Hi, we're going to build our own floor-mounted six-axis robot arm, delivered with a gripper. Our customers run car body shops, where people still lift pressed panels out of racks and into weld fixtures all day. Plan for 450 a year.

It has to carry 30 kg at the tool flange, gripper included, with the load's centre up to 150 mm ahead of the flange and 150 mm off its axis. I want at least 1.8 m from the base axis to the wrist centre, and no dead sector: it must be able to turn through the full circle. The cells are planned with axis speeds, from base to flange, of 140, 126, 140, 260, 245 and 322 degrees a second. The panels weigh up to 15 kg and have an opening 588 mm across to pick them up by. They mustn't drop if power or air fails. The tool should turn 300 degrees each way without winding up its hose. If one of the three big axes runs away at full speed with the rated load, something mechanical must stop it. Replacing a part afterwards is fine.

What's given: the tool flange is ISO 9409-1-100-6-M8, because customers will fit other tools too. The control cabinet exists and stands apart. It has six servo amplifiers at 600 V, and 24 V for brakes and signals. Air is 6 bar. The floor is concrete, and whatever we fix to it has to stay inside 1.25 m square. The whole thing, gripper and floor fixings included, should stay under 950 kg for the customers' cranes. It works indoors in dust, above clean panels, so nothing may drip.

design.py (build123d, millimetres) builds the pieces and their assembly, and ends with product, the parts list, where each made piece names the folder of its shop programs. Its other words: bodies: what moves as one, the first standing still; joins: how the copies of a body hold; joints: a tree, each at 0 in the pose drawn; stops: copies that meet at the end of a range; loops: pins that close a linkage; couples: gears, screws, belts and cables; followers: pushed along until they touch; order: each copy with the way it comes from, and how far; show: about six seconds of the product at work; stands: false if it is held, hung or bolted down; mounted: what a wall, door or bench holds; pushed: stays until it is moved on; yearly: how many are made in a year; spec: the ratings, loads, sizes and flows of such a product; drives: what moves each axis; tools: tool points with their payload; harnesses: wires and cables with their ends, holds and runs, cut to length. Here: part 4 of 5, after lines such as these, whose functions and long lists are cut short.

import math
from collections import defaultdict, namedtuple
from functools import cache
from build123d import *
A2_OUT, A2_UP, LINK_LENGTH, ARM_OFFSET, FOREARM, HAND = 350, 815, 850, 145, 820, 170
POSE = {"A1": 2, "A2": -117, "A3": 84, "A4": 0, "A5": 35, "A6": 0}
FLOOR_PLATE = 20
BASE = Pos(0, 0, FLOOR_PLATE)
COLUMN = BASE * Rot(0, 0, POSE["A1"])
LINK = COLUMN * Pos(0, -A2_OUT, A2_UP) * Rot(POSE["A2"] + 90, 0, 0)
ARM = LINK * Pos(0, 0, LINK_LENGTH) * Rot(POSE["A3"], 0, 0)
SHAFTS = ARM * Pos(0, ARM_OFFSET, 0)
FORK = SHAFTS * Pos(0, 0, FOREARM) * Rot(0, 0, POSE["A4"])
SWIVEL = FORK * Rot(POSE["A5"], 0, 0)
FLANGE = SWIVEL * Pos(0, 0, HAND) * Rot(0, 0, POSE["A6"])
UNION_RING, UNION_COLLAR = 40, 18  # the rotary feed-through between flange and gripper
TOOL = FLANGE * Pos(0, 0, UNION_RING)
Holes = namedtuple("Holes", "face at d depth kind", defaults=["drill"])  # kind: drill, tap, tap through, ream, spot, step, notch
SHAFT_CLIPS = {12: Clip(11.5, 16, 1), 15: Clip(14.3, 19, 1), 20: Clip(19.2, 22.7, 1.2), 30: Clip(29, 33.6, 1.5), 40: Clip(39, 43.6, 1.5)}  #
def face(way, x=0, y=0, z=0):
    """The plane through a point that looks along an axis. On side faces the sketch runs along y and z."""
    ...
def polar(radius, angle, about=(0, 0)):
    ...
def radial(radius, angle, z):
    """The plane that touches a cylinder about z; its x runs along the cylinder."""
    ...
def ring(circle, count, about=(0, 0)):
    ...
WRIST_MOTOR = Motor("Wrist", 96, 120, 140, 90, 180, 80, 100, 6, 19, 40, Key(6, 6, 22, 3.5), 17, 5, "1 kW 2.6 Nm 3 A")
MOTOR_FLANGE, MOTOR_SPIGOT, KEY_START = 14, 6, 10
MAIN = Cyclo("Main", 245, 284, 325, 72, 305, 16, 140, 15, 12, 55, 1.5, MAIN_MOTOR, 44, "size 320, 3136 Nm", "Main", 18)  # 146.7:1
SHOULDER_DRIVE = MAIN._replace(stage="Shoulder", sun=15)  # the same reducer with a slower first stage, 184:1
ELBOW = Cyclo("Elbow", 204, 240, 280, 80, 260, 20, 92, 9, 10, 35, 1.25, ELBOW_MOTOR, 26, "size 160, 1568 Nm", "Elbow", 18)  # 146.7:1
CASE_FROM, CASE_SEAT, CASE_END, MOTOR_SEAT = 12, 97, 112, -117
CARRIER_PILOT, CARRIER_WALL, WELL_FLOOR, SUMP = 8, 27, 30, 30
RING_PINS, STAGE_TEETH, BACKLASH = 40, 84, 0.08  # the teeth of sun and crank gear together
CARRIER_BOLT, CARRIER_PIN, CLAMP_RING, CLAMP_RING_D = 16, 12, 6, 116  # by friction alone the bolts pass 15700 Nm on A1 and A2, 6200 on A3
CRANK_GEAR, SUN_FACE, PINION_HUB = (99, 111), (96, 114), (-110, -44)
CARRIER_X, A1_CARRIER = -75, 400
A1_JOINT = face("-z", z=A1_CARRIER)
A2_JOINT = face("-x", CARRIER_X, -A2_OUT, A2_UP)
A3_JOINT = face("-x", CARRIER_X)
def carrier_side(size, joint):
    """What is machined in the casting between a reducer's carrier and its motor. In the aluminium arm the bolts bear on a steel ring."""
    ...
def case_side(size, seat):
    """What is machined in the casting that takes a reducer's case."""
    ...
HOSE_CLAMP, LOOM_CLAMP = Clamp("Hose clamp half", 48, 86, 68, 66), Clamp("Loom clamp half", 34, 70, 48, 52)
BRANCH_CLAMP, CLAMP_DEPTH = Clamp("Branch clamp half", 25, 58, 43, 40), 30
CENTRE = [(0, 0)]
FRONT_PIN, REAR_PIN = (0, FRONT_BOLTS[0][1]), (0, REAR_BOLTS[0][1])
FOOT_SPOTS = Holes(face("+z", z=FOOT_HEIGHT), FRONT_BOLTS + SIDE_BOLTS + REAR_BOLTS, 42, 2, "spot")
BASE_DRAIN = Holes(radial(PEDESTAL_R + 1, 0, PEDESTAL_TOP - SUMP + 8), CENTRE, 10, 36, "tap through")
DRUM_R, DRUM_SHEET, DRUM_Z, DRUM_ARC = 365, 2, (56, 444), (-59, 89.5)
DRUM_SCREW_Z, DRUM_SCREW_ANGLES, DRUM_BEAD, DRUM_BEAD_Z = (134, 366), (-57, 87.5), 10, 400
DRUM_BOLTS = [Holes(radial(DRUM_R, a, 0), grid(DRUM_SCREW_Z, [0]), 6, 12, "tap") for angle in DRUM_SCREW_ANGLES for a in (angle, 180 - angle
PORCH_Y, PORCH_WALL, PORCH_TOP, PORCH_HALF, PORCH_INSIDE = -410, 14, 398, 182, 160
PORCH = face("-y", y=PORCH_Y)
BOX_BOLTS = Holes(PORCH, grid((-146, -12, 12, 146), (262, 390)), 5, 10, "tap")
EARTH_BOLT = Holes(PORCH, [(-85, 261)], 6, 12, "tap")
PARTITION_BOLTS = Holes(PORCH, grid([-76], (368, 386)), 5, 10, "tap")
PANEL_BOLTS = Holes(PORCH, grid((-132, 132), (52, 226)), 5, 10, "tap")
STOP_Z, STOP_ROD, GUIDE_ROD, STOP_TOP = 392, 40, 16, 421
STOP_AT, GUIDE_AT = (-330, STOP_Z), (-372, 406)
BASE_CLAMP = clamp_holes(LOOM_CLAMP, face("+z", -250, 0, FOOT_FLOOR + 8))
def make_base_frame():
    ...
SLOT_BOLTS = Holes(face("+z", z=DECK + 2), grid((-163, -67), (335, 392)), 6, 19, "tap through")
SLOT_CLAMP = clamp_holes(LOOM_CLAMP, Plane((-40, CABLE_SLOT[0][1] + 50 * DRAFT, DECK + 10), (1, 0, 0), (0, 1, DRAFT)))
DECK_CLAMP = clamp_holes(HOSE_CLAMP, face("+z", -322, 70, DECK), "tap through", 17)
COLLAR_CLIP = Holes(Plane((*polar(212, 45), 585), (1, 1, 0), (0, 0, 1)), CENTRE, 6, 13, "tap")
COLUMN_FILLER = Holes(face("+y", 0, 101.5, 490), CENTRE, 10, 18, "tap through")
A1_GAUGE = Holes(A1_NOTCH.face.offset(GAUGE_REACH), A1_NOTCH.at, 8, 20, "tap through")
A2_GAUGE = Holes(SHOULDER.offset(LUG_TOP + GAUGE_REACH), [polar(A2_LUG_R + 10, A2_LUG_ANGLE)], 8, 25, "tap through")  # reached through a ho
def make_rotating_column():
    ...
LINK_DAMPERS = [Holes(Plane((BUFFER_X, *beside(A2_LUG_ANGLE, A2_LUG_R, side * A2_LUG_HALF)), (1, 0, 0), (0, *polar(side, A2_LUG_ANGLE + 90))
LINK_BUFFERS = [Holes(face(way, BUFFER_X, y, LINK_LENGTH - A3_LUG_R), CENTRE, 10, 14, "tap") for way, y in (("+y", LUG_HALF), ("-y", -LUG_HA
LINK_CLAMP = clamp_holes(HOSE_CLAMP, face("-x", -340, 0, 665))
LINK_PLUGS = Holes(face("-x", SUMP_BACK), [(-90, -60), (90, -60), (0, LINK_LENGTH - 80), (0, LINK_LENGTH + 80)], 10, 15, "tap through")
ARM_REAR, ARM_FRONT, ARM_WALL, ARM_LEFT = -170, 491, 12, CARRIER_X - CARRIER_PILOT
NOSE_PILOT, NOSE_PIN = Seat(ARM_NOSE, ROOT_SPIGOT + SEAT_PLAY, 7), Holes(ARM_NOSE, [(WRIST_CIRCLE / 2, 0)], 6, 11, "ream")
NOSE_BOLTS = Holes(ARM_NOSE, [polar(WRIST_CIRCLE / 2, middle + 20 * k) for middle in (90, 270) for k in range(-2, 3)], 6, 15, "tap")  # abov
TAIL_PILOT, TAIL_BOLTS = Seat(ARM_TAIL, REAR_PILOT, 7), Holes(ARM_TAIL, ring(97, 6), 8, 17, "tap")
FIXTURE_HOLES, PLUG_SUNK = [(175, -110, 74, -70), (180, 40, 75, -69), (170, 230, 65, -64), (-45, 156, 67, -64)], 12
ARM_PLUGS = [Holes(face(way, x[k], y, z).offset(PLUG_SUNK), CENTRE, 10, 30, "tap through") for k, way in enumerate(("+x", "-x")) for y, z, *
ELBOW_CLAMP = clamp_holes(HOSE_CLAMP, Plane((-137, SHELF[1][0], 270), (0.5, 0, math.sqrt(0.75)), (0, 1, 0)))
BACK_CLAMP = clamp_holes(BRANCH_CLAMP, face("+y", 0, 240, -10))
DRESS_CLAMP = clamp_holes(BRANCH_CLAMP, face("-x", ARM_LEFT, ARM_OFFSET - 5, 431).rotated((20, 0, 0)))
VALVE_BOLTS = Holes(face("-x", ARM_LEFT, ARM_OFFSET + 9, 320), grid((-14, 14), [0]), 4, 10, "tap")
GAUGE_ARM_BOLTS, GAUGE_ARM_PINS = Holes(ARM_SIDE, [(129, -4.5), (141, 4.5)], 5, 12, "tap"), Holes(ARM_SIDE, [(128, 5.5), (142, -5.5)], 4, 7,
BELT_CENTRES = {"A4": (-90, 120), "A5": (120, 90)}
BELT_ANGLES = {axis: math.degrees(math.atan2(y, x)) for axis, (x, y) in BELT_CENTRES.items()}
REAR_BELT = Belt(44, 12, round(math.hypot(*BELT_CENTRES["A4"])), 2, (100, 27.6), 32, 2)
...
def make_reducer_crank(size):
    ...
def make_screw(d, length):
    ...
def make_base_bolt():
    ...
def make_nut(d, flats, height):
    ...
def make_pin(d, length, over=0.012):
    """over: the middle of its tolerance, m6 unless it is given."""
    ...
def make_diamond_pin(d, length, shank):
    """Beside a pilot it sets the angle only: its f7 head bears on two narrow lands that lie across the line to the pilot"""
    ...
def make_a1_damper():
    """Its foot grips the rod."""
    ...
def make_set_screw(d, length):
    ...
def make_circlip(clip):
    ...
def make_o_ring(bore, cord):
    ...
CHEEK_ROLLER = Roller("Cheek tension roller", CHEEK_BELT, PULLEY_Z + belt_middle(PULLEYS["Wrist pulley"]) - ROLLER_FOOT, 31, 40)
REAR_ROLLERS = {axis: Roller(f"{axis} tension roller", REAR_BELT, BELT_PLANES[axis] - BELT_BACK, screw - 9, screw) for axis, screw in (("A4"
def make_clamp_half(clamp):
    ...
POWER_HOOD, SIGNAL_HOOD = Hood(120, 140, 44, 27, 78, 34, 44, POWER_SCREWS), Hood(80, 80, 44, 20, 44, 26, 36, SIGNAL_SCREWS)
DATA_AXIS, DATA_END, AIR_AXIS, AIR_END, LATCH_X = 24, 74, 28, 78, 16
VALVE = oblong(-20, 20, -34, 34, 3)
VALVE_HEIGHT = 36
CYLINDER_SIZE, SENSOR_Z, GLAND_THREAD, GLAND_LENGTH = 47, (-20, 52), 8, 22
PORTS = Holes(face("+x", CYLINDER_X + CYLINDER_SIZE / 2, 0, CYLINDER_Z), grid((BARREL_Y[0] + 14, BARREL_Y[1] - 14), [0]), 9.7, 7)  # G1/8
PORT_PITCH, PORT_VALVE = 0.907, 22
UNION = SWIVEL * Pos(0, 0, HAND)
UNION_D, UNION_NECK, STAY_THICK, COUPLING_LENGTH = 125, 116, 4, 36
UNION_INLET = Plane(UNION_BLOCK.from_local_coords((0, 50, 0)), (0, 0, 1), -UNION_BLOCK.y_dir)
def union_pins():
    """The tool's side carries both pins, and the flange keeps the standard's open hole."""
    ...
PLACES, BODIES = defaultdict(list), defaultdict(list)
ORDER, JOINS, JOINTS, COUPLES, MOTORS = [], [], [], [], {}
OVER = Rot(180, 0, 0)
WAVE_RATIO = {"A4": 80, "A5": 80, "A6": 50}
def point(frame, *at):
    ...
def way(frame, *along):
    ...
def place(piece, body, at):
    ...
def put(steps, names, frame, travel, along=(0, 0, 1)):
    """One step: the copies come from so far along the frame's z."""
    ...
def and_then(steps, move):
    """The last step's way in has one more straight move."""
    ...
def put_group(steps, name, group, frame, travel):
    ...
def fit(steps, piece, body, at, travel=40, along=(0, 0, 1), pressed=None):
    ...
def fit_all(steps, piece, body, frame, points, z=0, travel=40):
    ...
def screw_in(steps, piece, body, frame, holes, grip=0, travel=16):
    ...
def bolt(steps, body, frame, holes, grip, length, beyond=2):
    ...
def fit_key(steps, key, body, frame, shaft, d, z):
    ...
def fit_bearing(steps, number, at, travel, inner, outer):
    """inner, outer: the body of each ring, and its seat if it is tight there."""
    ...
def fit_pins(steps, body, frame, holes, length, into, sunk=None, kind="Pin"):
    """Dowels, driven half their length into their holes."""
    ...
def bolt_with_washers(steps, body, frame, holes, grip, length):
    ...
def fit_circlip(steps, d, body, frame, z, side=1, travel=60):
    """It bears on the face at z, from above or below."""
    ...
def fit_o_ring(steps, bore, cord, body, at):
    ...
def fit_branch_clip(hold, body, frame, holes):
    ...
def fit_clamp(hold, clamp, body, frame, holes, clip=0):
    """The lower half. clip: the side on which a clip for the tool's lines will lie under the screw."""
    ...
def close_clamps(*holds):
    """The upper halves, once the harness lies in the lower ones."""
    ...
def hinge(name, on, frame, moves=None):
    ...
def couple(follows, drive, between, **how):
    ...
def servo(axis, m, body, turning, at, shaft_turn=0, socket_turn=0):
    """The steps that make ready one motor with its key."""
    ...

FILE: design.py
def main_reducer(steps, axis, size, at, case_at, carrier_body, case_body):
    """A cycloidal reducer, bolted by its case."""
    name = f"{size.name} reducer"
    case, cranks = place(f"{name} case", case_body, case_at), []
    parts = [case, place(f"{name} carrier", carrier_body, at), place(f"{name} seal", case_body, case_at * Pos(0, 0, CASE_FROM + 1))]
    parts += [place(f"{name} bearing", case_body, case_at * Pos(0, 0, z)) for z in MAIN_BEARINGS]
    parts += [place(f"{name} disc", carrier_body, at * Pos(0, 0, z) * Rot(0, 0, 120 * k)) for k, z in enumerate(CYCLOID_DISCS)]
    for k, (x, y) in enumerate(crank_places(size), 1):
        cranks.append(place(f"{size.stage} reducer crank", f"{axis} crank {k}", at * Pos(x, y) * Rot(0, 0, 180 + 180 / (STAGE_TEETH - size.sun))))
        hinge(f"{axis} crank {k}", carrier_body, at * Pos(x, y))
    unit = [{"put": parts + cranks}]
    fit_pins(unit, carrier_body, at, carrier_side(size, face("-z")).pin, 30, parts[1], kind="Diamond pin")
    fit_o_ring(unit, size.body - 5, 3, case_body, case_at * Pos(0, 0, CASE_RING))
    fit_o_ring(unit, size.carrier - 5, 3, carrier_body, at * Pos(0, 0, CARRIER_RING))
    put_group(steps, f"{axis} reducer", unit, at, -60)
    bolt(steps, case_body, case_at, case_side(size, face("-z", z=CASE_SEAT)).bolts, CASE_SEAT - size.flange_from, size.bolt_length)
    output, ratio = (case, -RING_PINS) if axis == "A2" else (parts[-1], RING_PINS)
    couple(f"{axis} crank 1", axis, [cranks[0], output], ratio=ratio, unit=True)
    return cranks


def main_motor(axis, size, at, body, cranks, turn, socket_turn):
    """The carrier's bolts, then the motor with its pinion."""
    m, side, turning = size.motor, carrier_side(size, Plane.XY), f"{axis} rotor"
    if size is ELBOW:
        fit(ORDER, "Elbow clamp ring", body, at * face("-z", z=-CARRIER_WALL).location, 100)
    bolt(ORDER, body, at, Holes(face("-z"), side.bolts.at, CARRIER_BOLT, 0), *((CARRIER_WALL + CLAMP_RING, 55) if size is ELBOW else (CARRIER_WALL, 50)))
    group = servo(axis, m, body, turning, at * Pos(0, 0, MOTOR_SEAT) * Rot(0, 0, turn), -turn, socket_turn)
    fit_o_ring(group, m.spigot - 3.5, 2, body, at * Pos(0, 0, MOTOR_SEAT + MOTOR_RING))
    pinion = fit(group, f"{size.stage} pinion", turning, at, 70)
    bolt(group, turning, at, Holes(Plane.XY, CENTRE, 8, 0), SUN_FACE[1], DRAW_BOLT)
    put_group(ORDER, f"{axis} motor", group, at, -260)
    bolt(ORDER, body, at, side.motor_bolts, MOTOR_FLANGE, 35, m.length)
    hinge(turning, body, at * Pos(0, 0, MOTOR_SEAT - 10))
    couple(turning, f"{axis} crank 1", [pinion, cranks[0]], ratio=1 - STAGE_TEETH / size.sun)
    for k in (2, 3):
        couple(f"{axis} crank {k}", turning, [cranks[k - 1], pinion], ratio=size.sun / (size.sun - STAGE_TEETH))


def wave_reducer(steps, axis, at, output_at, case_body, output_body, input_body, travel):
    put(steps, [place(f"{axis} reducer case", case_body, at), place(f"{axis} flexspline", output_body, output_at), place(f"{axis} wave generator", input_body, at)], at, travel)


def bearings_on(group, number, shaft, turning, housing, body, at, spacer):
    """The first bearing is pressed on by its inner ring. The warmed cartridge slides over it, and the second goes in by both rings, down onto the spacer."""
    case, (first, second) = place(housing, body, at), journals(number)
    fit_bearing(group, number, at * Pos(0, 0, first), 85, (turning, shaft), (body, case))
    fit(group, spacer, turning, at, 75)
    put(group, [case], at, 85)
    fit_bearing(group, number, at * Pos(0, 0, second), 55, (turning, shaft), (body, case))
    fit_circlip(group, BEARINGS[number][0], turning, at, CARTRIDGE_END)
    return case


def fit_shim(group, spigot, body, at):
    fit(group, spigot.shim, body, at * Pos(0, 0, spigot.seat), -55)
    fit_o_ring(group, spigot.d - 3.5, 2, body, at * Pos(0, 0, spigot.o_ring))


def bevel_cartridge(steps, turning, gear, housing, body, at, turn):
    """A bevel shaft in its two bearings, with the oil seal outside them, put into mesh and bolted."""
    group, shaft_at, trunnion = [], at * Rot(0, 0, turn), housing == "Trunnion"
    shaft = fit(group, gear, turning, shaft_at)
    case = bearings_on(group, "6002", shaft, turning, housing, body, at * Rot(0, 0, A5_GAUGE_ANGLE * trunnion), "Bearing spacer")
    fit(group, f"Lip seal {TRACK_D}", body, at * Pos(0, 0, SEAL_Z), pressed=case)
    if trunnion:
        fit_bearing(group, "61820", at * Pos(0, 0, CHEEK_FLOOR - BEARINGS["61820"][2]), -60, (body, case), ("fork", None))
    fit_shim(group, TRUNNION_SPIGOT if trunnion else CROSS_SPIGOT, body, at)
    put_group(steps, turning + " cartridge", group, at, 120)
    holes, grip, length = (TRUNNION_BOLTS, 23, 35) if trunnion else (HEAD_BOLTS, 6, 16)
    bolt(steps, body, at, holes._replace(face=face("+z", z=CARTRIDGE_END - grip)), grip, length)
    hinge(turning, body, at * Pos(0, 0, (JOURNAL_Z + CARTRIDGE_END) / 2))
    return shaft, shaft_at


def stub_cartridge(steps):
    """The A6 wheel on its stub. It goes in through the fork's foot, and four screws draw it home."""
    group, turning, at = [], "A6 shaft", FORK * Pos(0, 0, APEX["A6"])
    shaft = fit(group, "Bevel stub", turning, at)
    fit_key(group, SMALL_KEY, turning, at, shaft, STUB_D, WHEEL_KEY_Z)
    fit(group, "Bevel wheel", turning, at, 70, pressed=shaft)
    bearings_on(group, "6001", shaft, turning, "Stub cartridge", "fork", at * Pos(0, 0, STUB_SHIFT), "Stub spacer")
    fit(group, "Stub shim", "fork", at * Pos(0, 0, STUB_CLIP_Z))
    put_group(steps, "stub cartridge", group, at, -170)
    bolt(steps, "fork", FORK, STUB_BOLTS._replace(d=4), 0, 20)


def quill_cartridge(steps):
    """The cartridge's seal passes the ring groove on a fitting sleeve, before the second bearing is there."""
    group, sealed, turning, at = [], [], "A5 shaft", FORK * face("-z", z=APEX["A5"]).location
    shaft, case = fit(group, "Bevel quill", turning, at), fit(sealed, "Quill cartridge", "fork", at)
    fit(group, f"Lip seal {STUB_COLLAR}", turning, at * Pos(0, 0, QUILL_SEAL[1]), pressed=shaft)
    fit(sealed, f"Lip seal {QUILL_D}", "fork", at * Pos(0, 0, QUILL_JOURNALS[1] - 5), 20, pressed=case)
    fit_bearing(group, "61808", at * Pos(0, 0, QUILL_JOURNALS[0]), 40, (turning, shaft), ("fork", case))
    put_group(group, "sealed quill cartridge", sealed, at, 40)
    fit_bearing(group, "61808", at * Pos(0, 0, QUILL_JOURNALS[1]), 20, (turning, shaft), ("fork", case))
    fit_circlip(group, QUILL_D, turning, at, QUILL_CASE_END)
    fit_shim(group, QUILL_SPIGOT, "fork", at)
    put_group(steps, "quill cartridge", group, at, 70)
    bolt(steps, "fork", FORK, QUILL_BOLTS, QUILL_CASE_END - QUILL_SEAT_Z, 16)


def fit_pulley(steps, name, body, at, travel, pressed=None):
    """A set screw is started beforehand, and tightened while the pulley still lies open."""
    if not PULLEYS[name].screw:
        return fit(steps, name, body, at, travel, pressed=pressed)
    group, screw = [], pulley_screw(PULLEYS[name])
    pulley = fit(group, name, body, at, pressed=pressed)
    screw_in(group, "Set screw M4x6", body, at, screw, 0, 8)
    put_group(steps, f"{body} pulley", group, at, travel)
    return pulley


def clamp_pulley(steps, body, shaft, at):
    pulley, bush = fit(steps, "Wrist pulley", body, at * Pos(0, 0, PULLEY_Z), 30), fit(steps, "Locking bush", body, at * Pos(0, 0, PULLEY_Z + BUSH_Z), 30)
    JOINS.extend([bush, gripped, "clamp"] for gripped in (shaft, pulley))
    return pulley


def belt_name(belt):
    return f"Belt {2 * belt.span + (belt.teeth + belt.spare) * BELT_PITCH}"


def belt_drive(steps, belt, roller, body, foot, follows, drive, pulleys, lean=0):
    """The belt, and the roller that stands on the plane foot. lean: of the roller's way in, along the belt."""
    band = place(belt_name(belt), body, foot * Pos(0, 0, roller.rise))
    steps.append({"put": [band], "in_place": "wound"})  # an endless belt, slipped over its pulleys while slack
    couple(follows, drive, pulleys, belt=band)
    fit(steps, roller.name, body, foot * Pos(*belt.roller), 5, (0, 1, 0))
    and_then(steps, [70 * v for v in way(foot, lean, 0, 1)])
    bolt(steps, body, foot * Pos(*belt.roller), Holes(Plane.XY, [(-belt.throw, 0)], 6, 0), roller.grip, roller.screw)


def lay_out_base():
    plates = [(Pos(*FRONT_PIN), "End", END_ANCHORS), (Pos(*REAR_PIN) * Rot(0, 0, 180), "End", END_ANCHORS),
              (Pos(0, SIDE_PLATE_Y), "Side", SIDE_ANCHORS), (Pos(0, SIDE_PLATE_Y, FLOOR_PLATE) * Rot(0, 180, 0), "Side", SIDE_ANCHORS)]
    put(ORDER, [place(f"{kind} floor plate", "base", at) for at, kind, _ in plates], BASE, 0)
    anchors = [point(at, *p)[:2] for at, _, points in plates for p in points]
    for k, pin in enumerate((FRONT_PIN, REAR_PIN), 1):
        fit(ORDER, "Pin 16x40", "base", Pos(*pin), pressed=f"End floor plate-{k}")
    frame = fit(ORDER, "Base frame", "base", BASE, 100)
    screw_in(ORDER, "Washer M20", "base", BASE, FOOT_SPOTS, -FOOT_SPOTS.depth)
    screw_in(ORDER, "Base bolt", "base", BASE, FOOT_SPOTS, 3 - FOOT_SPOTS.depth, 60)
    for piece, z in (("Anchor stud", -FLOOR_PLATE), ("Washer M16", 0), ("Nut M16", 3)):  # bonded into the floor, which is drilled through the plates
        fit_all(ORDER, piece, "base", BASE, anchors, z, 70)
    screw_in(ORDER, "Oil plug", "base", BASE, BASE_DRAIN)
    across = BASE * face("+x").location
    rods = [place(name, "base", across * Pos(*at)) for name, at in (("Stop rod", STOP_AT), ("Guide rod", GUIDE_AT))]
    JOINS.extend([rod, frame, "press"] for rod in rods)
    for side, x in (("+x", -PORCH_INSIDE), ("-x", PORCH_INSIDE)):
        fit(ORDER, "A1 damper", "base", BASE * face(side, x, *STOP_AT).location, 90, (0, 1, 0), pressed=rods[0])
    fit(ORDER, "Trailing stop", "trailing stop", BASE * Pos(A1_DAMPER - PORCH_INSIDE + SLIDER_LENGTH / 2, 0, SLIDER_UNDER), 90)
    put(ORDER, rods, across, 2 * PORCH_HALF + 15)
    for side in (1, -1):
        fit_circlip(ORDER, STOP_ROD, "base", across * Pos(*STOP_AT), side * PORCH_HALF, side, 10)
    fit_clamp("floor", LOOM_CLAMP, "base", BASE, BASE_CLAMP, 1)


def lay_out_column():
    at = COLUMN * A1_JOINT.location
    hinge("A1", "base", COLUMN * Pos(0, 0, A1_CARRIER - 55), "column")
    cranks = main_reducer(ORDER, "A1", MAIN, at, BASE * A1_JOINT.location, "column", "base")
    fit(ORDER, "Rotating column", "column", COLUMN, 120)
    screw_in(ORDER, "Oil plug", "column", COLUMN, COLUMN_FILLER)
    and_then(ORDER, [0, 0, 400])
    main_motor("A1", MAIN, at, "column", cranks, 180, 0)
    for gauge in (A1_GAUGE, A2_GAUGE):
        screw_in(ORDER, "Gauge cartridge", "column", COLUMN, gauge, travel=30)
    fit_clamp("skirt", LOOM_CLAMP, "column", COLUMN, SLOT_CLAMP, -1)
    fit_clamp("deck", HOSE_CLAMP, "column", COLUMN, DECK_CLAMP, -1)


def lay_out_link():
    at, group = COLUMN * A2_JOINT.location, []
    hinge("A2", "column", LINK * face("+x", CARRIER_X - 55).location, "link")
    fit(group, "Link arm", "link", LINK)
    for piece, seats in (("A2 damper", LINK_DAMPERS), ("Buffer", LINK_BUFFERS)):
        for holes in seats:
            screw_in(group, piece, "link", LINK, holes)
    screw_in(group, "Oil plug", "link", LINK, LINK_PLUGS)
    cranks = main_reducer(group, "A2", SHOULDER_DRIVE, at, LINK * face("-x", CARRIER_X).location, "column", "link")
    put_group(ORDER, "link", group, at, 120)
    main_motor("A2", SHOULDER_DRIVE, at, "column", cranks, 90, 180)
    fit_clamp("head", HOSE_CLAMP, "link", LINK, LINK_CLAMP, -1)


def lay_out_arm():
    at = ARM * A3_JOINT.location
    hinge("A3", "link", ARM * face("+x", CARRIER_X - 55).location, "arm")
    cranks = main_reducer(ORDER, "A3", ELBOW, at, LINK * face("-x", CARRIER_X, 0, LINK_LENGTH).location, "arm", "link")
    group, gauge_at = [], ARM * Plane((ARM_LEFT, 0, 10), (0, -1, 0), (0, 0, -1)).location
    fit_pins(group, "arm", ARM, GAUGE_ARM_PINS, 20, fit(group, "Arm housing", "arm", ARM), 6)
    for holes in ARM_PLUGS:
        screw_in(group, "Screw plug", "arm", ARM, holes, -PLUG_SUNK, 24)
    fit(group, "Gauge arm", "arm", gauge_at, 20, (0, 1, 0))
    bolt(group, "arm", ARM, GAUGE_ARM_BOLTS, 14, 25)
    screw_in(group, "Gauge cartridge", "arm", gauge_at, A3_GAUGE, travel=30)
    put_group(ORDER, "arm", group, at, -120)
    main_motor("A3", ELBOW, at, "arm", cranks, 180, -50)
    fit_clamp("elbow", HOSE_CLAMP, "arm", ARM, ELBOW_CLAMP, -1)
    for name, holes in (("back", BACK_CLAMP), ("dress", DRESS_CLAMP)):
        fit_clamp(name, BRANCH_CLAMP, "arm", ARM, holes)


def drive_tube(steps, axis, outer):
    """A tube with its key, and with its bearing pressed on against the snap ring."""
    group, shaft, body = [], DRIVE_SHAFTS[axis], f"{axis} shaft"
    tube = fit(group, f"{axis} drive shaft", body, SHAFTS)
    fit_circlip(group, shaft.d, body, SHAFTS, shaft.seat, travel=-50)
    fit_bearing(group, shaft.bearing, SHAFTS * face("-z", z=shaft.seat).location, 50, (body, tube), outer)
    fit_key(group, TUBE_KEY, body, SHAFTS, tube, shaft.d, shaft.key)
    if axis == "A6":
        fit(group, "Spline bush", body, SHAFTS, pressed=tube)
        fit_pins(group, body, SHAFTS, BUSH_PIN, shaft.d, tube, shaft.d)
    else:
        fit(group, f"{axis} spline end", body, SHAFTS, pressed=tube)
    put_group(steps, f"{axis} tube", group, SHAFTS, shaft.rear - shaft.front - 70)
    return tube


def lay_out_wrist_drives():
    """The belt housing with the two outer tubes is built on the bench, where each press is backed up, and goes into the arm as a unit."""
    unit, inner = [], []
    a4_tube = drive_tube(unit, "A4", ("arm", fit(unit, "Belt housing", "arm", SHAFTS)))
    fit(unit, "Bearing retainer", "arm", SHAFTS * TUBE_SEAT.face.location, 60)
    bolt(unit, "arm", SHAFTS, RETAINER_BOLTS, SHEET, 10)
    pulleys = {axis: (f"{axis} shaft pulley", f"{axis} shaft", SHAFTS * face("-z", z=z).location, 60) for axis, z in SHAFT_PULLEY_Z.items()}
    a5_tube = drive_tube(unit, "A5", ("A4 shaft", fit_pulley(unit, *pulleys["A4"], a4_tube)))
    fit_circlip(unit, BEARINGS["61906"][1], "A4 shaft", SHAFTS, SHAFT_PULLEY_Z["A5"], -1)
    fit_pulley(unit, *pulleys["A5"], a5_tube)
    fit_circlip(unit, DRIVE_SHAFTS["A5"].d, "A5 shaft", SHAFTS, REAR_CLIP_Z["A5"], -1)
    put_group(ORDER, "belt housing", unit, SHAFTS, -760)
    bolt(ORDER, "arm", ARM, TAIL_BOLTS, ARM_REAR - BELT_FLOOR - BELT_SPOTS.depth, 25)
    fit(ORDER, "Motor plate", "arm", SHAFTS * BELT_RIM.location, 70)
    bolt(ORDER, "arm", SHAFTS, RIM_BOLTS, MOTOR_PLATE, 20)
    feet = Holes(face("-z"), ring(WRIST_MOTOR.circle, 4), 6, 0)
    for axis, socket_turn in (("A4", -45), ("A5", -135)):
        at, turning, along = SHAFTS * Pos(*BELT_CENTRES[axis], PLATE_BACK.origin.Z), f"{axis} rotor", SHAFTS * Rot(0, 0, BELT_ANGLES[axis])
        group = servo(axis, WRIST_MOTOR, "arm", turning, at, 0, socket_turn)
        pulley = fit_pulley(group, f"{axis} motor pulley", turning, at * Pos(0, 0, MOTOR_PULLEY_Z), 50)
        bolt(group, turning, at, Holes(Plane.XY, CENTRE, 6, 0), MOTOR_PULLEY_Z + MOTOR_PULLEY, 16)
        hinge(turning, "arm", at * Pos(0, 0, -10))
        put_group(ORDER, f"{axis} motor", group, at, -90)
        bolt(ORDER, "arm", at, feet, MOTOR_FLANGE, 25, WRIST_MOTOR.length)
        belt_drive(ORDER, REAR_BELT, REAR_ROLLERS[axis], "arm", along * Pos(0, 0, BELT_BACK), turning, f"{axis} shaft", [pulley, f"{axis} shaft pulley-1"], lean=0.1)
        fit(ORDER, "Belt cover", "arm", along * BELT_FRONT.location, 1)
        and_then(ORDER, [130 * v for v in way(along, 1, 0, 0)])
    screw_in(ORDER, "Button screw M5x10", "arm", SHAFTS, WINDOW_BOLTS, SHEET)

    at = SHAFTS * Pos(0, 0, PLATE_BACK.origin.Z - LANTERN)
    a6_tube = drive_tube(inner, "A6", ("arm", fit(inner, "Motor lantern", "arm", SHAFTS * PLATE_BACK.location)))
    for d, body in zip(BEARINGS["6904"], ("A6 shaft", "arm")):
        fit_circlip(inner, d, body, SHAFTS, REAR_CLIP_Z["A6"], -1, 70)
    coupling = fit(inner, "Coupling", "A6 shaft", SHAFTS * Pos(0, 0, A6_REAR), -70)
    put_group(ORDER, "lantern", inner, SHAFTS, -830)
    put_group(ORDER, "A6 motor", servo("A6", WRIST_MOTOR, "arm", "A6 shaft", at * Rot(0, 0, 180), -180, -135), at, -90)
    bolt(ORDER, "arm", at, feet, MOTOR_FLANGE, MOTOR_FLANGE + LANTERN + MOTOR_PLATE, WRIST_MOTOR.length)
    JOINS.extend([coupling, shaft, "clamp"] for shaft in (a6_tube, MOTORS["A6"]["rotor"]))
    screw_in(ORDER, "Screw plug", "arm", SHAFTS * PLATE_BACK.location, ACCESS_PLUGS, -1)

def lay_out_wrist():
    wrist, half_tooth = [], 180 / BEVEL_TEETH
    foot, a5_at = FORK * FORK_FOOT.location, face("+x", -CHEEK_FLOOR - WAVE_FLANGE_TO).location
    hinge("A4", "arm", FORK * Pos(0, 0, FORK_BASE - A4_RING_WIDTH / 2), "fork")
    hinge("A5", "fork", FORK * face("+x").location, "swivel")
    hinge("A6", "swivel", SWIVEL * Pos(0, 0, A6_BACK + 27), "tool")
    hinge("A4 shaft", "arm", SHAFTS)
    hinge("A5 input", "fork", FORK * a5_at)
    for name in ("A5 shaft", "A6 shaft"):
        hinge(name, "fork", foot)
    for axis, follows, ratio in (("A4", "A4 shaft", WAVE_RATIO["A4"] + 1), ("A5", "A5 input", -WAVE_RATIO["A5"]), ("A6", "A6 input", -WAVE_RATIO["A6"])):
        couple(follows, axis, [f"{axis} wave generator-1", "A4 reducer case-1" if axis == "A4" else f"{axis} flexspline-1"], ratio=ratio, unit=True)

    fit(wrist, "Wrist fork", "fork", FORK)
    stub_cartridge(wrist)
    quill_cartridge(wrist)
    for holes in A5_BUFFERS:
        screw_in(wrist, "Wrist buffer", "fork", FORK, holes)

    fit(wrist, "Swivel housing", "swivel", SWIVEL, 180)
    wave_reducer(wrist, "A5", FORK * a5_at, SWIVEL * a5_at, "fork", "swivel", "A5 input", -70)
    bolt(wrist, "fork", FORK, A5_BOLTS, WAVE_FLANGE_TO, 25)
    bolt_with_washers(wrist, "swivel", SWIVEL * face("+x", A5_OUTPUT).location, OUTPUT_BOLTS["A5"]._replace(at=SWIVEL_BOLTS.at), SWIVEL_WALL, 20)
    a6_input, _ = bevel_cartridge(wrist, "A6 input", "A6 bevel shaft", "Bearing cartridge", "swivel", SWIVEL, 0)
    transfer, transfer_at = bevel_cartridge(wrist, "A6 transfer", "Bevel shaft", "Trunnion", "swivel", SWIVEL * face("+x").location, half_tooth)
    couple("A6 transfer", "A6 input", [transfer, a6_input], ratio=-1)
    screw_in(wrist, "Flush gauge cartridge", "fork", FORK, A5_GAUGE, -1, 35)
    driven = {"A5": ("A5 input", "A5 wave generator-1", FORK * face("+x").location * OVER), "A6": ("A6 transfer", transfer, transfer_at)}
    for axis, side, wheel in (("A5", "-x", "Bevel quill-1"), ("A6", "+x", "Bevel wheel-1")):
        cross, body = f"{axis} cross", driven[axis][0]
        bevel, bevel_at = bevel_cartridge(wrist, cross, "Bevel shaft", "Bearing cartridge", "fork", FORK * face(side, z=APEX[axis]).location, half_tooth)
        pulleys = [clamp_pulley(wrist, cross, bevel, bevel_at), clamp_pulley(wrist, *driven[axis])]
        belt_drive(wrist, CHEEK_BELTS[axis], CHEEK_ROLLER, "fork", FORK * face(side).offset(ROLLER_FOOT).location * Rot(0, 0, -90), cross, body, pulleys)
        couple(f"{axis} shaft", cross, [wheel, bevel], ratio=-1 if axis == "A5" else 1)
    for holes in COVER_BOLTS:
        fit(wrist, "Cheek cover", "fork", FORK * holes.face.location)
        bolt(wrist, "fork", FORK, holes, COVER_GRIP, 16)

    wave_reducer(wrist, "A6", SWIVEL * Pos(0, 0, A6_BACK), FLANGE * Pos(0, 0, A6_BACK - HAND), "swivel", "tool", "A6 input", 70)
    bolt(wrist, "swivel", SWIVEL, A6_BOLTS, WAVE_FLANGE_TO, 25)
    fit(wrist, "Tool flange", "tool", FLANGE)
    bolt(wrist, "tool", FLANGE, OUTPUT_BOLTS["A6"], -TOOL_RECESS, 20)
    fit_pins(wrist, "swivel", SWIVEL, HOLDER_PINS, 20, "Swivel housing-1", 20 - HOLDER_THICK)
    fit(wrist, "Gauge holder", "swivel", SWIVEL * HOLDER_PAD.location)
    bolt(wrist, "swivel", SWIVEL, HOLDER_BOLTS, HOLDER_THICK, 16)
    screw_in(wrist, "Gauge cartridge", "swivel", SWIVEL * HOLDER_PAD.location, A6_GAUGE, travel=30)
    for body, frame, plugs in (("fork", FORK, FORK_PLUGS), ("swivel", SWIVEL, SWIVEL_PLUGS)):
        for holes in plugs:
            screw_in(wrist, "Oil plug", body, frame, holes)

    unit = []
    wave_reducer(unit, "A4", foot, foot, "fork", "arm", "A4 shaft", 0)
    fit(unit, "A4 shim", "fork", foot * Pos(0, 0, A4_RING_WIDTH - A4_NIP), -30)
    fit_bearing(unit, "12016", foot, -30, ("fork", "A4 reducer case-1"), ("arm", None))
    fit(unit, "A4 bearing cap", "arm", foot * Pos(0, 0, -A4_CAP), -20)
    put_group(wrist, "A4 reducer", unit, foot, 40)
    bolt(wrist, "fork", FORK, A4_BOLTS, A4_BODY_TO, 40)
    fit(wrist, "Wrist root", "arm", foot, 60)
    bolt(wrist, "arm", foot, Holes(Plane.XY, CAP_SCREWS, 5, 0), CAP_GRIP, 45)
    bolt_with_washers(wrist, "arm", foot, OUTPUT_BOLTS["A4"], ROOT_SEAT + 5, 30)
    screw_in(wrist, "Gauge cartridge", "arm", foot, A4_GAUGE, travel=30)
    fit_pins(wrist, "arm", foot, NOSE_PIN._replace(face=ROOT_BACK), 20, "Wrist root-1")
    put_group(ORDER, "wrist", wrist, SHAFTS, 110)
    for side in (1, -1):
        bolt(ORDER, "arm", ARM, NOSE_BOLTS._replace(at=[(x, y) for x, y in NOSE_BOLTS.at if side * y > 0]), ROOT_SEAT - CAP_GAP, 65, A4_CAP + 2)
        and_then(ORDER, [100 * v for v in way(ARM, 0, side, 0)])


def plug_in(steps, kind, at, screws, d=4):
    put(steps, [place(f"{kind} socket", "base", at), place(f"{kind} plug", "base", at)], at, 20)
    bolt(steps, "base", at, Holes(face("-z"), screws, d, 0), SHEET, 8)


FRONT = BASE * PORCH.location
POWER_AT, DATA_AT = FRONT * BOX_LEFT.location, FRONT * BOX_RIGHT.location
SIGNAL_AT, AIR_AT = FRONT * Pos(*PANEL_SOCKET, SHEET), FRONT * Pos(*PANEL_AIR, SHEET) * Rot(0, 0, -36)


def lay_out_covers():
    box, panel = [], []
    tray = fit(box, "Junction box", "base", FRONT)
    for post in BOARD_POSTS:
        fit(box, "Standoff", "base", FRONT * Pos(*post), -12, pressed=tray)
    for hold, gland in GLANDS.items():
        at = FRONT * Pos(*gland.at)
        HOLDS[hold] = {"by": fit(box, f"Gland M{gland.thread}", "base", at * OVER, 20), "at": point(at, 0, 0, 6 - GLAND_LENGTH), "along": way(at)}
        fit(box, f"Gland nut M{gland.thread}", "base", at * Pos(0, 0, SHEET), 70)
    plug_in(box, "Power", POWER_AT, POWER_SCREWS)
    plug_in(box, "Data", DATA_AT, DATA_SCREWS, 3)
    fit(box, "Resolver board", "base", FRONT * Pos(*BOARD_AT, STANDOFF), 80)
    bolt(box, "base", FRONT, Holes(face("+z", z=STANDOFF), BOARD_POSTS, 3, 0), BOARD_THICK, 8)
    put_group(ORDER, "junction box", box, FRONT, 60)
    screw_in(ORDER, "Lid spacer", "base", BASE, BOX_BOLTS, SHEET, 80)
    for piece, z in (("Earth lock washer", SHEET), ("Earth lug", LUG_Z), ("Earth screw", LUG_Z + LUG_THICK)):  # on bare metal
        screw_in(ORDER, piece, "base", BASE, EARTH_BOLT, z, 80)
    fit(ORDER, "Box partition", "base", FRONT * Pos(0, 0, SHEET), 80)
    screw_in(ORDER, "Screw M5x12", "base", BASE, PARTITION_BOLTS, 2 * SHEET, 80)
    fit_branch_clip("collar", "column", COLUMN, COLLAR_CLIP)
    for hold, holes in BELT_CLIPS.items():
        fit_branch_clip(hold, "arm", SHAFTS, holes)
    close_clamps("elbow", "back")
    fit(ORDER, "Valve", "arm", ARM * VALVE_BOLTS.face.location)
    bolt(ORDER, "arm", ARM, VALVE_BOLTS, VALVE_HEIGHT, 45)
    fit(panel, "Connector panel", "base", FRONT)
    plug_in(panel, "Signal", SIGNAL_AT, SIGNAL_HOOD.screws)
    fit(panel, "Air inlet", "base", AIR_AT)
    fit(panel, "Thin nut M16", "base", AIR_AT * Pos(0, 0, -SHEET) * OVER)
    put_group(ORDER, "connector panel", panel, FRONT, 40)
    screw_in(ORDER, "Button screw M5x10", "base", BASE, PANEL_BOLTS, SHEET)
    close_clamps("floor", "skirt", "deck", "head")
    fit(ORDER, "Slot cover", "column", COLUMN * SLOT_BOLTS.face.location, 20)
    bolt(ORDER, "column", COLUMN, SLOT_BOLTS, FLATS["Slot cover"].thickness, 20)
    fit(ORDER, "Lid gasket", "base", FRONT * Pos(0, 0, LID_OUT - FLATS["Lid gasket"].thickness))
    for turn in (0, 180):
        fit(ORDER, "Box lid", "base", FRONT * Pos(0, BOX_MIDDLE, LID_OUT) * Rot(0, 0, turn) * Pos(0, -BOX_MIDDLE))
    screw_in(ORDER, "Button screw M5x10", "base", BASE, BOX_BOLTS, LID_OUT + SHEET)
    for side, turn in (("right", 0), ("left", 180)):
        shell, at = [], BASE * Pos(0, 0, sum(DRUM_Z) if turn else 0) * Rot(0, turn, 0)
        JOINS.append([fit(shell, "Drum shell", "base", at), fit(shell, "Drum bead", "base", BASE * Pos(0, 0, DRUM_BEAD_Z) * Rot(0, turn, 0), 400), "weld"])
        put_group(ORDER, f"{side} drum shell", shell, at * radial(0, 29.5, 0).location, 400)
    for holes in DRUM_BOLTS:
        screw_in(ORDER, "Button screw M6x12", "base", BASE, holes, DRUM_SHEET)


def lay_out_gripper():
    group, top, under, across = [], TOOL * BODY_FACE.location, face("-z", z=UNION_COLLAR), TOOL * face("+x").location
    body = fit(group, "Gripper body", "tool", plate := TOOL * Pos(0, 0, UNION_COLLAR))
    fit_pins(group, "tool", TOOL, Holes(BODY_FACE, JAW_PINS, 6, 0), 20, body)
    for holes in FINGER_HOLES[1]:
        fit_pins(group, "tool", plate, holes, 30, body)
    fit(group, "Jaw block", "tool", top)
    fit(group, "Eye block", "tool", TOOL * face("-y", CYLINDER_X, CYLINDER_PIVOT + EYE_THICK / 2).location, 40, (0, 1, 0))
    for points, d in ((JAW_SCREWS, 6), (EYE_SCREWS, 8)):
        bolt(group, "tool", TOOL, Holes(under, [(x, -y) for x, y in points], d, 0), 0, 30)
    for name, points, layer in (("Upper leaf", UPPER_SCREWS, 0), ("Lower leaf", LOWER_SCREWS, 0), ("Stop bar", BAR_SCREWS, LEAF_THICK)):
        fit(group, name, "tool", top * Pos(0, 0, layer), 100)
        bolt(group, "tool", TOOL, Holes(BODY_FACE, points, 6, 0), LEAF_THICK + layer, 20 + layer)
    fit(group, "Fixed finger", "tool", across * Pos(0, 0, YOKE_HALF))
    fit(group, "Fixed finger", "tool", across * Pos(0, 0, -YOKE_HALF - FINGER_THICK), -40)
    fit(group, "Rest block", "tool", across * Pos(0, 0, -YOKE_HALF - FINGER_THICK - 20), -40)
    for holes, grip in zip(FINGER_HOLES[0], (FINGER_THICK, FINGER_THICK + 20)):
        bolt(group, "tool", plate, holes, grip, grip + 15)
    jaw = fit(group, "Jaw", "jaw", across * Pos(0, 0, JAW_X), 60, (0, 1, 0))
    for name, holes in TIP_SCREWS.items():
        for at in PLACES[name]:
            bolt(group, "jaw" if name == "Jaw" else "tool", at, holes, 0, 16)
    fit(group, "Pin 10x70", "jaw", across * Pos(*JAW_PIVOT, -25.5), 80, pressed=jaw)
    union = [{"put": [place("Union rotor", "tool", FLANGE), place("Union ring", "swivel", UNION)]}]
    for holes in union_pins():
        fit_pins(union, "tool", FLANGE, holes, 20, "Union rotor-1", TOOL_PIN_SUNK, kind="Diamond pin")
    put_group(ORDER, "feed-through", union, FLANGE, 80)
    bolt(ORDER, "swivel", SWIVEL, STAY_BOLTS, STAY_THICK, 12)
    fit(ORDER, "Hose coupling", "swivel", UNION * UNION_INLET.location, 20)
    close_clamps("dress")
    put_group(ORDER, "gripper", group, TOOL, 40)
    bolt(ORDER, "tool", TOOL, TOOL_BOLTS, UNION_COLLAR + BODY_THICK, 90)
    fit(ORDER, "Sensor bracket", "tool", TOOL)
    bolt(ORDER, "tool", TOOL, Holes(BODY_FACE, FEELER_SCREWS, 5, 0), FEELER_SHEET, 16)
    screw_in(ORDER, "Proximity switch", "tool", TOOL, FEELERS, 0, 30)
    for z, travel in ((0, 60), (-FEELER_SHEET - 6, -20)):  # the two nuts set the gap
        fit_all(ORDER, "Thin nut M12", "tool", TOOL * FEELERS.face.location, FEELERS.at, z, travel)
    eye = across * Pos(ROD_EYE, CYLINDER_Z)
    put(ORDER, [place("Cylinder", "cylinder", TOOL), place("Port valve", "cylinder", TOOL), place("Piston rod", "piston", TOOL), place("Rod eye ball", "jaw", eye * Pos(0, 0, CYLINDER_X))], TOOL, 60)
    fit(ORDER, "Pin 10x40", "tool", across * Pos(CYLINDER_PIVOT, CYLINDER_Z, CYLINDER_X - EYE_HALF), 50, pressed="Eye block-1")
    fit(ORDER, "Jaw spacer", "jaw", eye * Pos(0, 0, JAW_X + JAW_THICK), 40, (0, 1, 0))
    fit(ORDER, "Screw M10x65", "jaw", eye * Pos(0, 0, CYLINDER_X + BALL_WIDTH / 2), 70)
    for piece, x in (("Washer M10", JAW_X), ("Lock nut M10", JAW_X - WASHER_M10)):
        fit(ORDER, piece, "jaw", eye * Pos(0, 0, x) * OVER, 20)
    hinge("cylinder", "tool", across * Pos(CYLINDER_PIVOT, CYLINDER_Z, CYLINDER_X))
    hinge("jaw", "tool", across * Pos(*JAW_PIVOT, JAW_SLOT[0]))
    JOINTS.append({"name": "grip", "type": "slide", "on": "cylinder", "moves": "piston", "at": point(TOOL, CYLINDER_X, BARREL_Y[0], CYLINDER_Z), "axis": way(TOOL, 0, 1, 0), "range": GRIP_TRAVEL})


HOLDS, OPEN_CLAMPS = {}, {}
STOP_TRAVEL = [0, 2 * (PORCH_INSIDE - A1_DAMPER) - SLIDER_LENGTH]
for lay_out in (lay_out_base, lay_out_column, lay_out_link, lay_out_arm, lay_out_wrist_drives, lay_out_wrist, lay_out_covers, lay_out_gripper):
    lay_out()
JOINTS.append({"name": "trailing stop", "type": "slide", "on": "base", "moves": "trailing stop", "at": point(BASE, 0, *STOP_AT), "axis": [1, 0, 0], "range": STOP_TRAVEL})
JOINS.extend([f"{kind} plug-1", f"{kind} socket-1", "snap"] for kind in ("Power", "Signal"))


# ================================================================ wiring
# The controller's cabinet, which holds the six servo amplifiers, the brake outputs and the stop circuit, is left out.
# Power socket: 600 V three-phase from each amplifier (A1, A2 11 A; A3 6 A; A4 to A6 3 A), earth, and 24 V 1 A to each brake;
#   one screened cable runs to each motor. A stop cuts the amplifiers and the brake supply, and the brakes close.
#   Fuses and motor protection are in the cabinet. The socket's earth contact bonds box and base frame; each motor has its own earth core.
# Data socket: 24 V 0.5 A and RS-422 to J7 of the resolver board; J1 to J6 read each motor's resolver and winding sensor.
#   Excitation, sine, cosine and sensor are a twisted pair each. All screens end in the box's glands, and the resolvers' drain wires on pin 9.
# Signal socket: 24 V 0.5 A, one output to the valve, two inputs from the gripper's switches. Air inlet: 6 bar to the valve.
# From the valve, air and switch lines run in the tool hose to the rotary feed-through, and from its rotor to the gripper.
# Without current the valve feeds the cylinder's rear, so the jaw stays spread in the work: 480 N on a lever of 90.
# If air or a hose fails, the non-return valve in the cylinder's own port keeps that pressure in, until air on the other side opens it.
MOTOR_AMPS, MOTOR_WIRE = {"Main": 11, "Elbow": 6, "Wrist": 3}, {"Main": 2.5, "Elbow": 1.5, "Wrist": 0.75}
SIGNAL_COLOURS = ["white", "brown", "green", "yellow", "grey", "pink", "blue", "red", "black"]  # DIN 47100
POWER_CORES = [("U", "black"), ("V", "brown"), ("PE", "green-yellow"), ("BRAKE", "red"), ("RETURN", "blue"), ("W", "grey")]
TOOL_CORES = [("TOOL_24V", "brown"), ("OPEN", "white"), ("TOOL_0V", "blue"), ("SHUT", "black"), ("VALVE", "grey")]


def end(on, by, frame, at, out, **more):
    return {"on": on, "by": by, "at": point(frame, *at), "out": way(frame, *out), **more}


def breakout(frame, at, along):
    return {"at": point(frame, *at), "along": way(frame, *along)}


def run(start, length, stop, frame=BASE, *points, cover=None):
    via = [start, length, *[point(frame, *p) for p in points], stop]
    return {"via": via, "cover": cover} if cover else via


def held(*names):
    return {name: HOLDS[name] for name in names}


# Angle and height along each loop in the drum. The motor cables' is the longer, so that they still hang from their clamp when A1 has wound them up
MOTOR_BOW = [(150, 54), (120, 52), (90, 52), (60, 52), (35, 62), (18, 130), (30, 210), (60, 250), (85, 300), (98, 380)]
LINE_BOW = [(150, 54), (120, 52), (90, 52), (62, 64), (42, 135), (50, 240), (76, 315), (96, 385)]


def drum_loop(radius, bow):
    """The slack for A1: round the pedestal on the floor, and up in a bow to the slot."""
    return [(*polar(radius, angle), z) for angle, z in bow]


def motor_harness():
    contacts = {str(pin): point(POWER_AT, x, y, MODULE_BACK) for pin, (x, y) in enumerate(POWER_CONTACTS, 1)}
    ends, cables = {"power": end("Power socket-1", "ferrule", POWER_AT, (0, 0, MODULE_BACK), (0, 0, -1), pins=contacts, amps=16)}, []
    for k, axis in enumerate(POSE):
        m = MOTORS[axis]["size"]
        ends[f"{axis} board"] = {"board": "Resolver board-1", "ref": f"J{k + 1}", "keyed": "numbered sleeve", "fitted_in_place": True}
        for (socket, at), kind, pins in zip(MOTORS[axis]["sockets"], ("power", "resolver"), (6, 12)):
            ends[f"{axis} {kind}"] = end(socket, f"M{m.plug} {pins}", at, (SOCKET_REACH, 0, SOCKET_HEIGHT), (1, 0, 0), keyed="length of lead")
        cables.append({"kind": f"6x{MOTOR_WIRE[m.name]} screened robot cable", "from": "power", "to": f"{axis} power",
                       "cores": [[f"{net}_{axis}", str(6 * k + pin), str(pin), colour, MOTOR_AMPS[m.name] if len(net) == 1 else int(net != "PE")]
                                 for pin, (net, colour) in enumerate(POWER_CORES, 1)]})
        cables.append({"kind": "9x0.14 screened robot cable, four twisted pairs and drain wire", "from": f"{axis} board", "to": f"{axis} resolver",
                       "cores": [[net, str(pin), str(pin), colour, 0.05] for pin, (net, colour) in enumerate(zip(RESOLVER_NETS[axis], SIGNAL_COLOURS), 1)]})
    holds = held("power entry", "box", "floor", "skirt", "deck", "collar", "head", "elbow", "back", "side", "tail") | {
        "porch": breakout(BASE, (-92, -305, 290), (-0.3, 1, -0.5)),
        "shoulder": breakout(COLUMN, (232, -70, 600), (0, -1, 0))}
    runs = [*[run(f"{axis} board", length, "box") for axis, length in zip(POSE, (135, 120, 108, 102, 102, 110))],
            run("box", 114, "porch", cover="ties"), run("power", 96, "power entry"), run("power entry", 94, "porch"),
            run("porch", 490, "floor", BASE, (-145, -255, 190), (-200, -200, 78), (-240, -100, 58), cover="braid"),
            run("floor", 1260, "skirt", BASE, *drum_loop(240, MOTOR_BOW), cover="braid"),
            run("skirt", 405, "A1 power", COLUMN, (-90, 240, 630), (-155, 180, 705)), run("skirt", 460, "A1 resolver", COLUMN, (-80, 235, 680), (-145, 160, 775)),
            run("skirt", 315, "collar", COLUMN, (25, 240, 590), cover="ties"), run("collar", 260, "shoulder", COLUMN, (222, 50, 596), cover="ties"),
            run("shoulder", 250, "A2 power", COLUMN, (245, -190, 625)), run("shoulder", 280, "A2 resolver", COLUMN, (285, -205, 625)),
            run("skirt", 495, "deck", COLUMN, (-115, 240, 585), (-235, 228, 545), (-305, 165, 505), cover="braid"),
            run("deck", 1230, "head", COLUMN, (-324, -130, 520), (-326, -270, 680), (-330, -255, 900), cover="conduit 36"),
            run("head", 750, "elbow", LINK, (-420, 0, 840), (-400, -70, 950), (-300, -200, 990), cover="conduit 36"),
            run("elbow", 410, "back", ARM, (-98, 110, 200), (-85, 200, 150), (-35, 255, 85), cover="grey braid"),
            run("back", 270, "side", ARM, (22, 266, -85), (70, 262, -135), (112, 222, -157), cover="grey braid"), run("back", 225, "tail", ARM, (20, 295, -120), cover="grey braid"),
            run("side", 146, "A3 power"), run("side", 178, "A3 resolver"),
            run("side", 470, "A6 power", ARM, (110, 40, -150), (100, -30, -205), (100, 20, -290)), run("side", 540, "A6 resolver", ARM, (118, 30, -150), (110, -45, -220), (105, 20, -330)),
            run("tail", 140, "A4 power"), run("tail", 185, "A4 resolver"), run("tail", 114, "A5 power"), run("tail", 175, "A5 resolver")]
    return {"name": "Motors", "after": "@junction box", "ends": ends, "holds": holds, "runs": runs, "cables": cables}


def data_lead():
    return {"name": "Data lead", "after": "@junction box",
            "ends": {"socket": end("Data socket-1", "solder", DATA_AT, (0, 0, -SHEET), (0, 0, -1), row=[0, 0, 1], pitch=2.5), "board": {"board": "Resolver board-1", "ref": "J7"}},
            "runs": [run("socket", 75, "board", cover="twisted")],
            "wires": [[net, f"socket.{pin}", f"board.{pin}", f"AWG24 {colour}", 0.5 if pin < 3 else 0.05] for pin, (net, colour) in enumerate(zip(DATA_NETS, SIGNAL_COLOURS), 1)]}


def earth_bond():
    return {"name": "Earth bond", "after": "Earth screw-1", "runs": [run("socket", 80, "stud")], "wires": [["PE", "socket.1", "stud.1", "4 mm2 green-yellow"]],
            "ends": {"socket": end("Power socket-1", "screw", POWER_AT, (*EARTH_CONTACT, -SHEET), (0, 0, -1)),
                     "stud": end("Earth lug-1", "ferrule", PLACES["Earth lug"][0], (-18, 0, 2.8), (-1, 0, 0))}}  # crimped in the lug's own barrel


def energy_lines():
    valve = ARM * VALVE_BOLTS.face.location
    ends = {"signal": end("Signal socket-1", "screw", SIGNAL_AT, (0, 0, -SHEET), (0, 0, -1), row=[1, 0, 0], pitch=5), "air": end("Air inlet-1", "fitting", AIR_AT, (0, 0, -16), (0, 0, -1)),
            "valve": end("Valve-1", "M12 5", valve, (0, 18, VALVE_HEIGHT), (0, 0, 1)), "port": end("Valve-1", "fitting", valve, (0, -6, VALVE_HEIGHT), (0, 0, 1))}
    holds = held("floor clip", "skirt clip", "deck clip", "head clip", "elbow clip") | {"panel": breakout(BASE, (-60, -285, 110), (-1, 0.6, -0.5))}
    runs = [run("signal", 165, "panel"), run("air", 185, "panel"), run("panel", 350, "floor clip", BASE, (-175, -150, 70), cover="ties"),
            run("floor clip", 1130, "skirt clip", BASE, *drum_loop(215, LINE_BOW), cover="ties"),
            run("skirt clip", 1030, "deck clip", COLUMN, (-130, 265, 545), (-260, 270, 550), (-380, 245, 535), (-485, 220, 460), (-560, 205, 420),
                (-615, 195, 450), (-615, 185, 505), (-550, 175, 535), (-465, 170, 520), (-395, 145, 500), cover="ties"),  # spare length, wound into a curl
            run("deck clip", 1660, "head clip", COLUMN, (-430, -90, 520), (-490, -200, 400), (-495, -290, 360), (-460, -350, 480), (-407, -320, 670), (-370, -220, 890), cover="ties"),
            run("head clip", 800, "elbow clip", LINK, (-450, 30, 850), (-420, -60, 990), (-320, -220, 1040), cover="ties"),
            *[run("elbow clip", length, stop, ARM, (-122, 135, 205), (-115, 140, 250), (-190, 130, 285)) for stop, length in (("valve", 275), ("port", 290))]]
    cables = [{"kind": "5x0.34 robot cable", "from": "signal", "to": "valve", "cores": [[net, str(pin), str(pin), colour, 0.5] for pin, (net, colour) in enumerate(TOOL_CORES, 1)]},
              {"kind": "grey PU hose 8x6", "d": 8, "from": "air", "to": "port"}]
    return {"name": "Energy lines", "after": "@connector panel", "ends": ends, "holds": holds, "runs": runs, "cables": cables}


def switch_cores(state):
    return [("TOOL_24V", "1", "brown"), ("TOOL_0V", "3", "blue"), (state.upper(), "4", "black")]


def tool_hose():
    valve, cables = ARM * VALVE_BOLTS.face.location, []
    ends = {"tool": end("Union ring-1", "heavy-duty", UNION * UNION_INLET.location, (0, 0, COUPLING_LENGTH), (0, 0, 1), drawn="Hose coupling-1")}
    for k, (state, x) in enumerate((("open", -2), ("shut", 12))):
        ends |= {f"{state} port": end("Valve-1", "fitting", valve, (x, VALVE[2][1], 14), (0, 1, 0)),
                 f"{state} input": end("Valve-1", "M8 3", valve, (x, VALVE[2][1], 28), (0, 1, 0), keyed="numbered sleeve")}
        cables += [{"kind": "black PU hose 6x4", "d": 6, "from": f"{state} port", "to": "tool"},
                   {"kind": "3x0.25 robot cable", "from": f"{state} input", "to": "tool",
                    "cores": [[net, pin, str(3 * k + n), colour, 0.1] for n, (net, pin, colour) in enumerate(switch_cores(state), 1)]}]
    runs = [run("open port", 95, "dress"), run("shut port", 90, "dress"), run("open input", 60, "dress"), run("shut input", 60, "dress"),
            run("dress", 1030, "tool", BASE, (-140, -400, 1900), (-200, -540, 1830), (-260, -680, 1940), (-180, -770, 2150), cover="grey conduit 18")]
    return {"name": "Tool hose", "after": "Hose coupling-1", "ends": ends, "holds": held("dress"), "runs": runs, "cables": cables}


def gripper_lines():
    """From the collar of the feed-through to each side of the cylinder and to each switch."""
    def outlet(by, angle, **more):
        return end("Union rotor-1", by, TOOL * radial(UNION_D / 2, angle, UNION_COLLAR / 2).location, (0, 0, 0), (0, 0, 1), **more)

    for k, (state, air, signal, hose, lead) in enumerate((("open", -12, 8, 215, 260), ("shut", 44, 26, 215, 335))):
        (switch_y, switch_z), (y, _) = FEELERS.at[k], PORTS.at[k]
        yield {"name": f"Gripper {state} hose", "runs": [run(f"{state} outlet", hose, "cylinder", TOOL, (145, y, 78))],
               "ends": {f"{state} outlet": outlet("fitting", air), "cylinder": end("Port valve-1", "fitting", TOOL * PORTS.face.location, (y, 0, PORT_VALVE), (0, 0, 1))},
               "cables": [{"kind": "black PU hose 6x4", "d": 6, "from": f"{state} outlet", "to": "cylinder"}]}
        yield {"name": f"Gripper {state} lead", "runs": [run(f"{state} socket", lead, "switch", TOOL, (200, switch_y + 30, 70))],
               "ends": {f"{state} socket": outlet("M8 3", signal, keyed="numbered sleeve"),
                        "switch": end(f"Proximity switch-{k + 1}", "lead", TOOL, (FEELER_X + SENSOR_Z[1], switch_y, switch_z), (1, 0, 0))},
               "cables": [{"kind": "3x0.25 robot cable", "from": f"{state} socket", "to": "switch", "cores": [[net, pin, pin, colour, 0.1] for net, pin, colour in switch_cores(state)]}]}


def gland(hood):
    return hood.length / 2 + hood.gland_length, 0, hood.base + hood.height - 0.8 * hood.gland

def floor_cables():
    ends = {"power": end("Power socket-1", "heavy-duty", POWER_AT, gland(POWER_HOOD), (1, 0, 0), drawn="Power plug-1", amps=16),
            "signal": end("Signal socket-1", "heavy-duty", SIGNAL_AT, gland(SIGNAL_HOOD), (1, 0, 0), drawn="Signal plug-1", amps=16),
            "data": end("Data socket-1", "M23 12", DATA_AT, (DATA_END, 0, DATA_AXIS), (1, 0, 0), drawn="Data plug-1"),
            "air": end("Air inlet-1", "fitting", AIR_AT, (AIR_END, 0, AIR_AXIS), (1, 0, 0)),
            "cabinet": {"by": "open", "at": point(BASE, 790, -900, 0), "out": [0, 1, 0]}}
    runs = [run("power", 845, "floor", BASE, (-195, -490, 125), (-100, -560, 85), (60, -575, 55), (266, -555, 32)),
            run("signal", 520, "floor", BASE, (105, -450, 160), (185, -490, 90), (300, -545, 30)),
            run("data", 460, "floor", BASE, (200, -450, 200), (255, -460, 105), (340, -490, 45)), run("air", 378, "floor", BASE, (230, -490, 50)),
            run("floor", 630, "cabinet", BASE, (660, -535, 0), (760, -660, 0), cover="ties")]
    cables = [{"kind": kind, "d": d, "from": name, "to": "cabinet", "amps": amps}
              for name, kind, d, amps in (("power", "motor cable", 24, MOTOR_AMPS["Main"]), ("signal", "grey signal cable", 12, 0.5), ("data", "grey data cable", 8, 0.5), ("air", "black PU hose 12x9", 12, 0))]
    return {"name": "Floor cables", "ends": ends, "holds": {"floor": breakout(BASE, (460, -520, 8), (1, 0, -0.1))}, "runs": runs, "cables": cables}


HARNESSES = [motor_harness(), data_lead(), earth_bond(), energy_lines(), tool_hose(), *gripper_lines(), floor_cables()]


def copies(name, piece):
    return [at * piece for at in PLACES[name]]


if __name__ == "__main__":
    assembly = Compound(children=[
        *copies("End floor plate", make_flat("End floor plate")),  # End floor plate
        *copies("Side floor plate", make_flat("Side floor plate")),  # Side floor plate
        *copies("Pin 16x40", make_pin(16, 40)),  # Pin 16x40
        *copies("Base frame", make_base_frame()),  # Base frame
        *copies("Washer M20", make_ring(21, 37, 3)),  # Washer M20
        *copies("Base bolt", make_base_bolt()),  # Base bolt
        *copies("Anchor stud", make_pin(16, 65, over=0)),  # Anchor stud
        *copies("Washer M16", make_ring(17, 30, 3)),  # Washer M16
        *copies("Nut M16", make_nut(16, 24, 14.8)),  # Nut M16
        *copies("Oil plug", make_set_screw(10, 8)),  # Oil plug
        *copies("Stop rod", make_stop_rod()),  # Stop rod
        *copies("Guide rod", make_guide_rod()),  # Guide rod
        *copies("A1 damper", make_a1_damper()),  # A1 damper
        *copies("Trailing stop", make_trailing_stop()),  # Trailing stop
        *copies("Shaft circlip 40", make_circlip(SHAFT_CLIPS[40])),  # Shaft circlip 40
        *copies("Loom clamp half", make_clamp_half(LOOM_CLAMP)),  # Loom clamp half
        *copies("Main reducer case", make_reducer_case(MAIN)),  # Main reducer case
        *copies("Main reducer carrier", make_reducer_carrier(MAIN)),  # Main reducer carrier
        *copies("Main reducer seal", make_reducer_seal(MAIN)),  # Main reducer seal
        *copies("Main reducer bearing", make_reducer_bearing(MAIN)),  # Main reducer bearing
        *copies("Main reducer disc", make_reducer_disc(MAIN)),  # Main reducer disc
        *copies("Main reducer crank", make_reducer_crank(MAIN)),  # Main reducer crank
        *copies("Diamond pin 12x30", make_diamond_pin(12, 30, 15)),  # Diamond pin 12x30
        *copies("O-ring 279x3", make_o_ring(279, 3)),  # O-ring 279x3
        *copies("O-ring 240x3", make_o_ring(240, 3)),  # O-ring 240x3
        *copies("Screw M12x55", make_screw(12, 55)),  # Screw M12x55
        *copies("Rotating column", make_rotating_column()),  # Rotating column
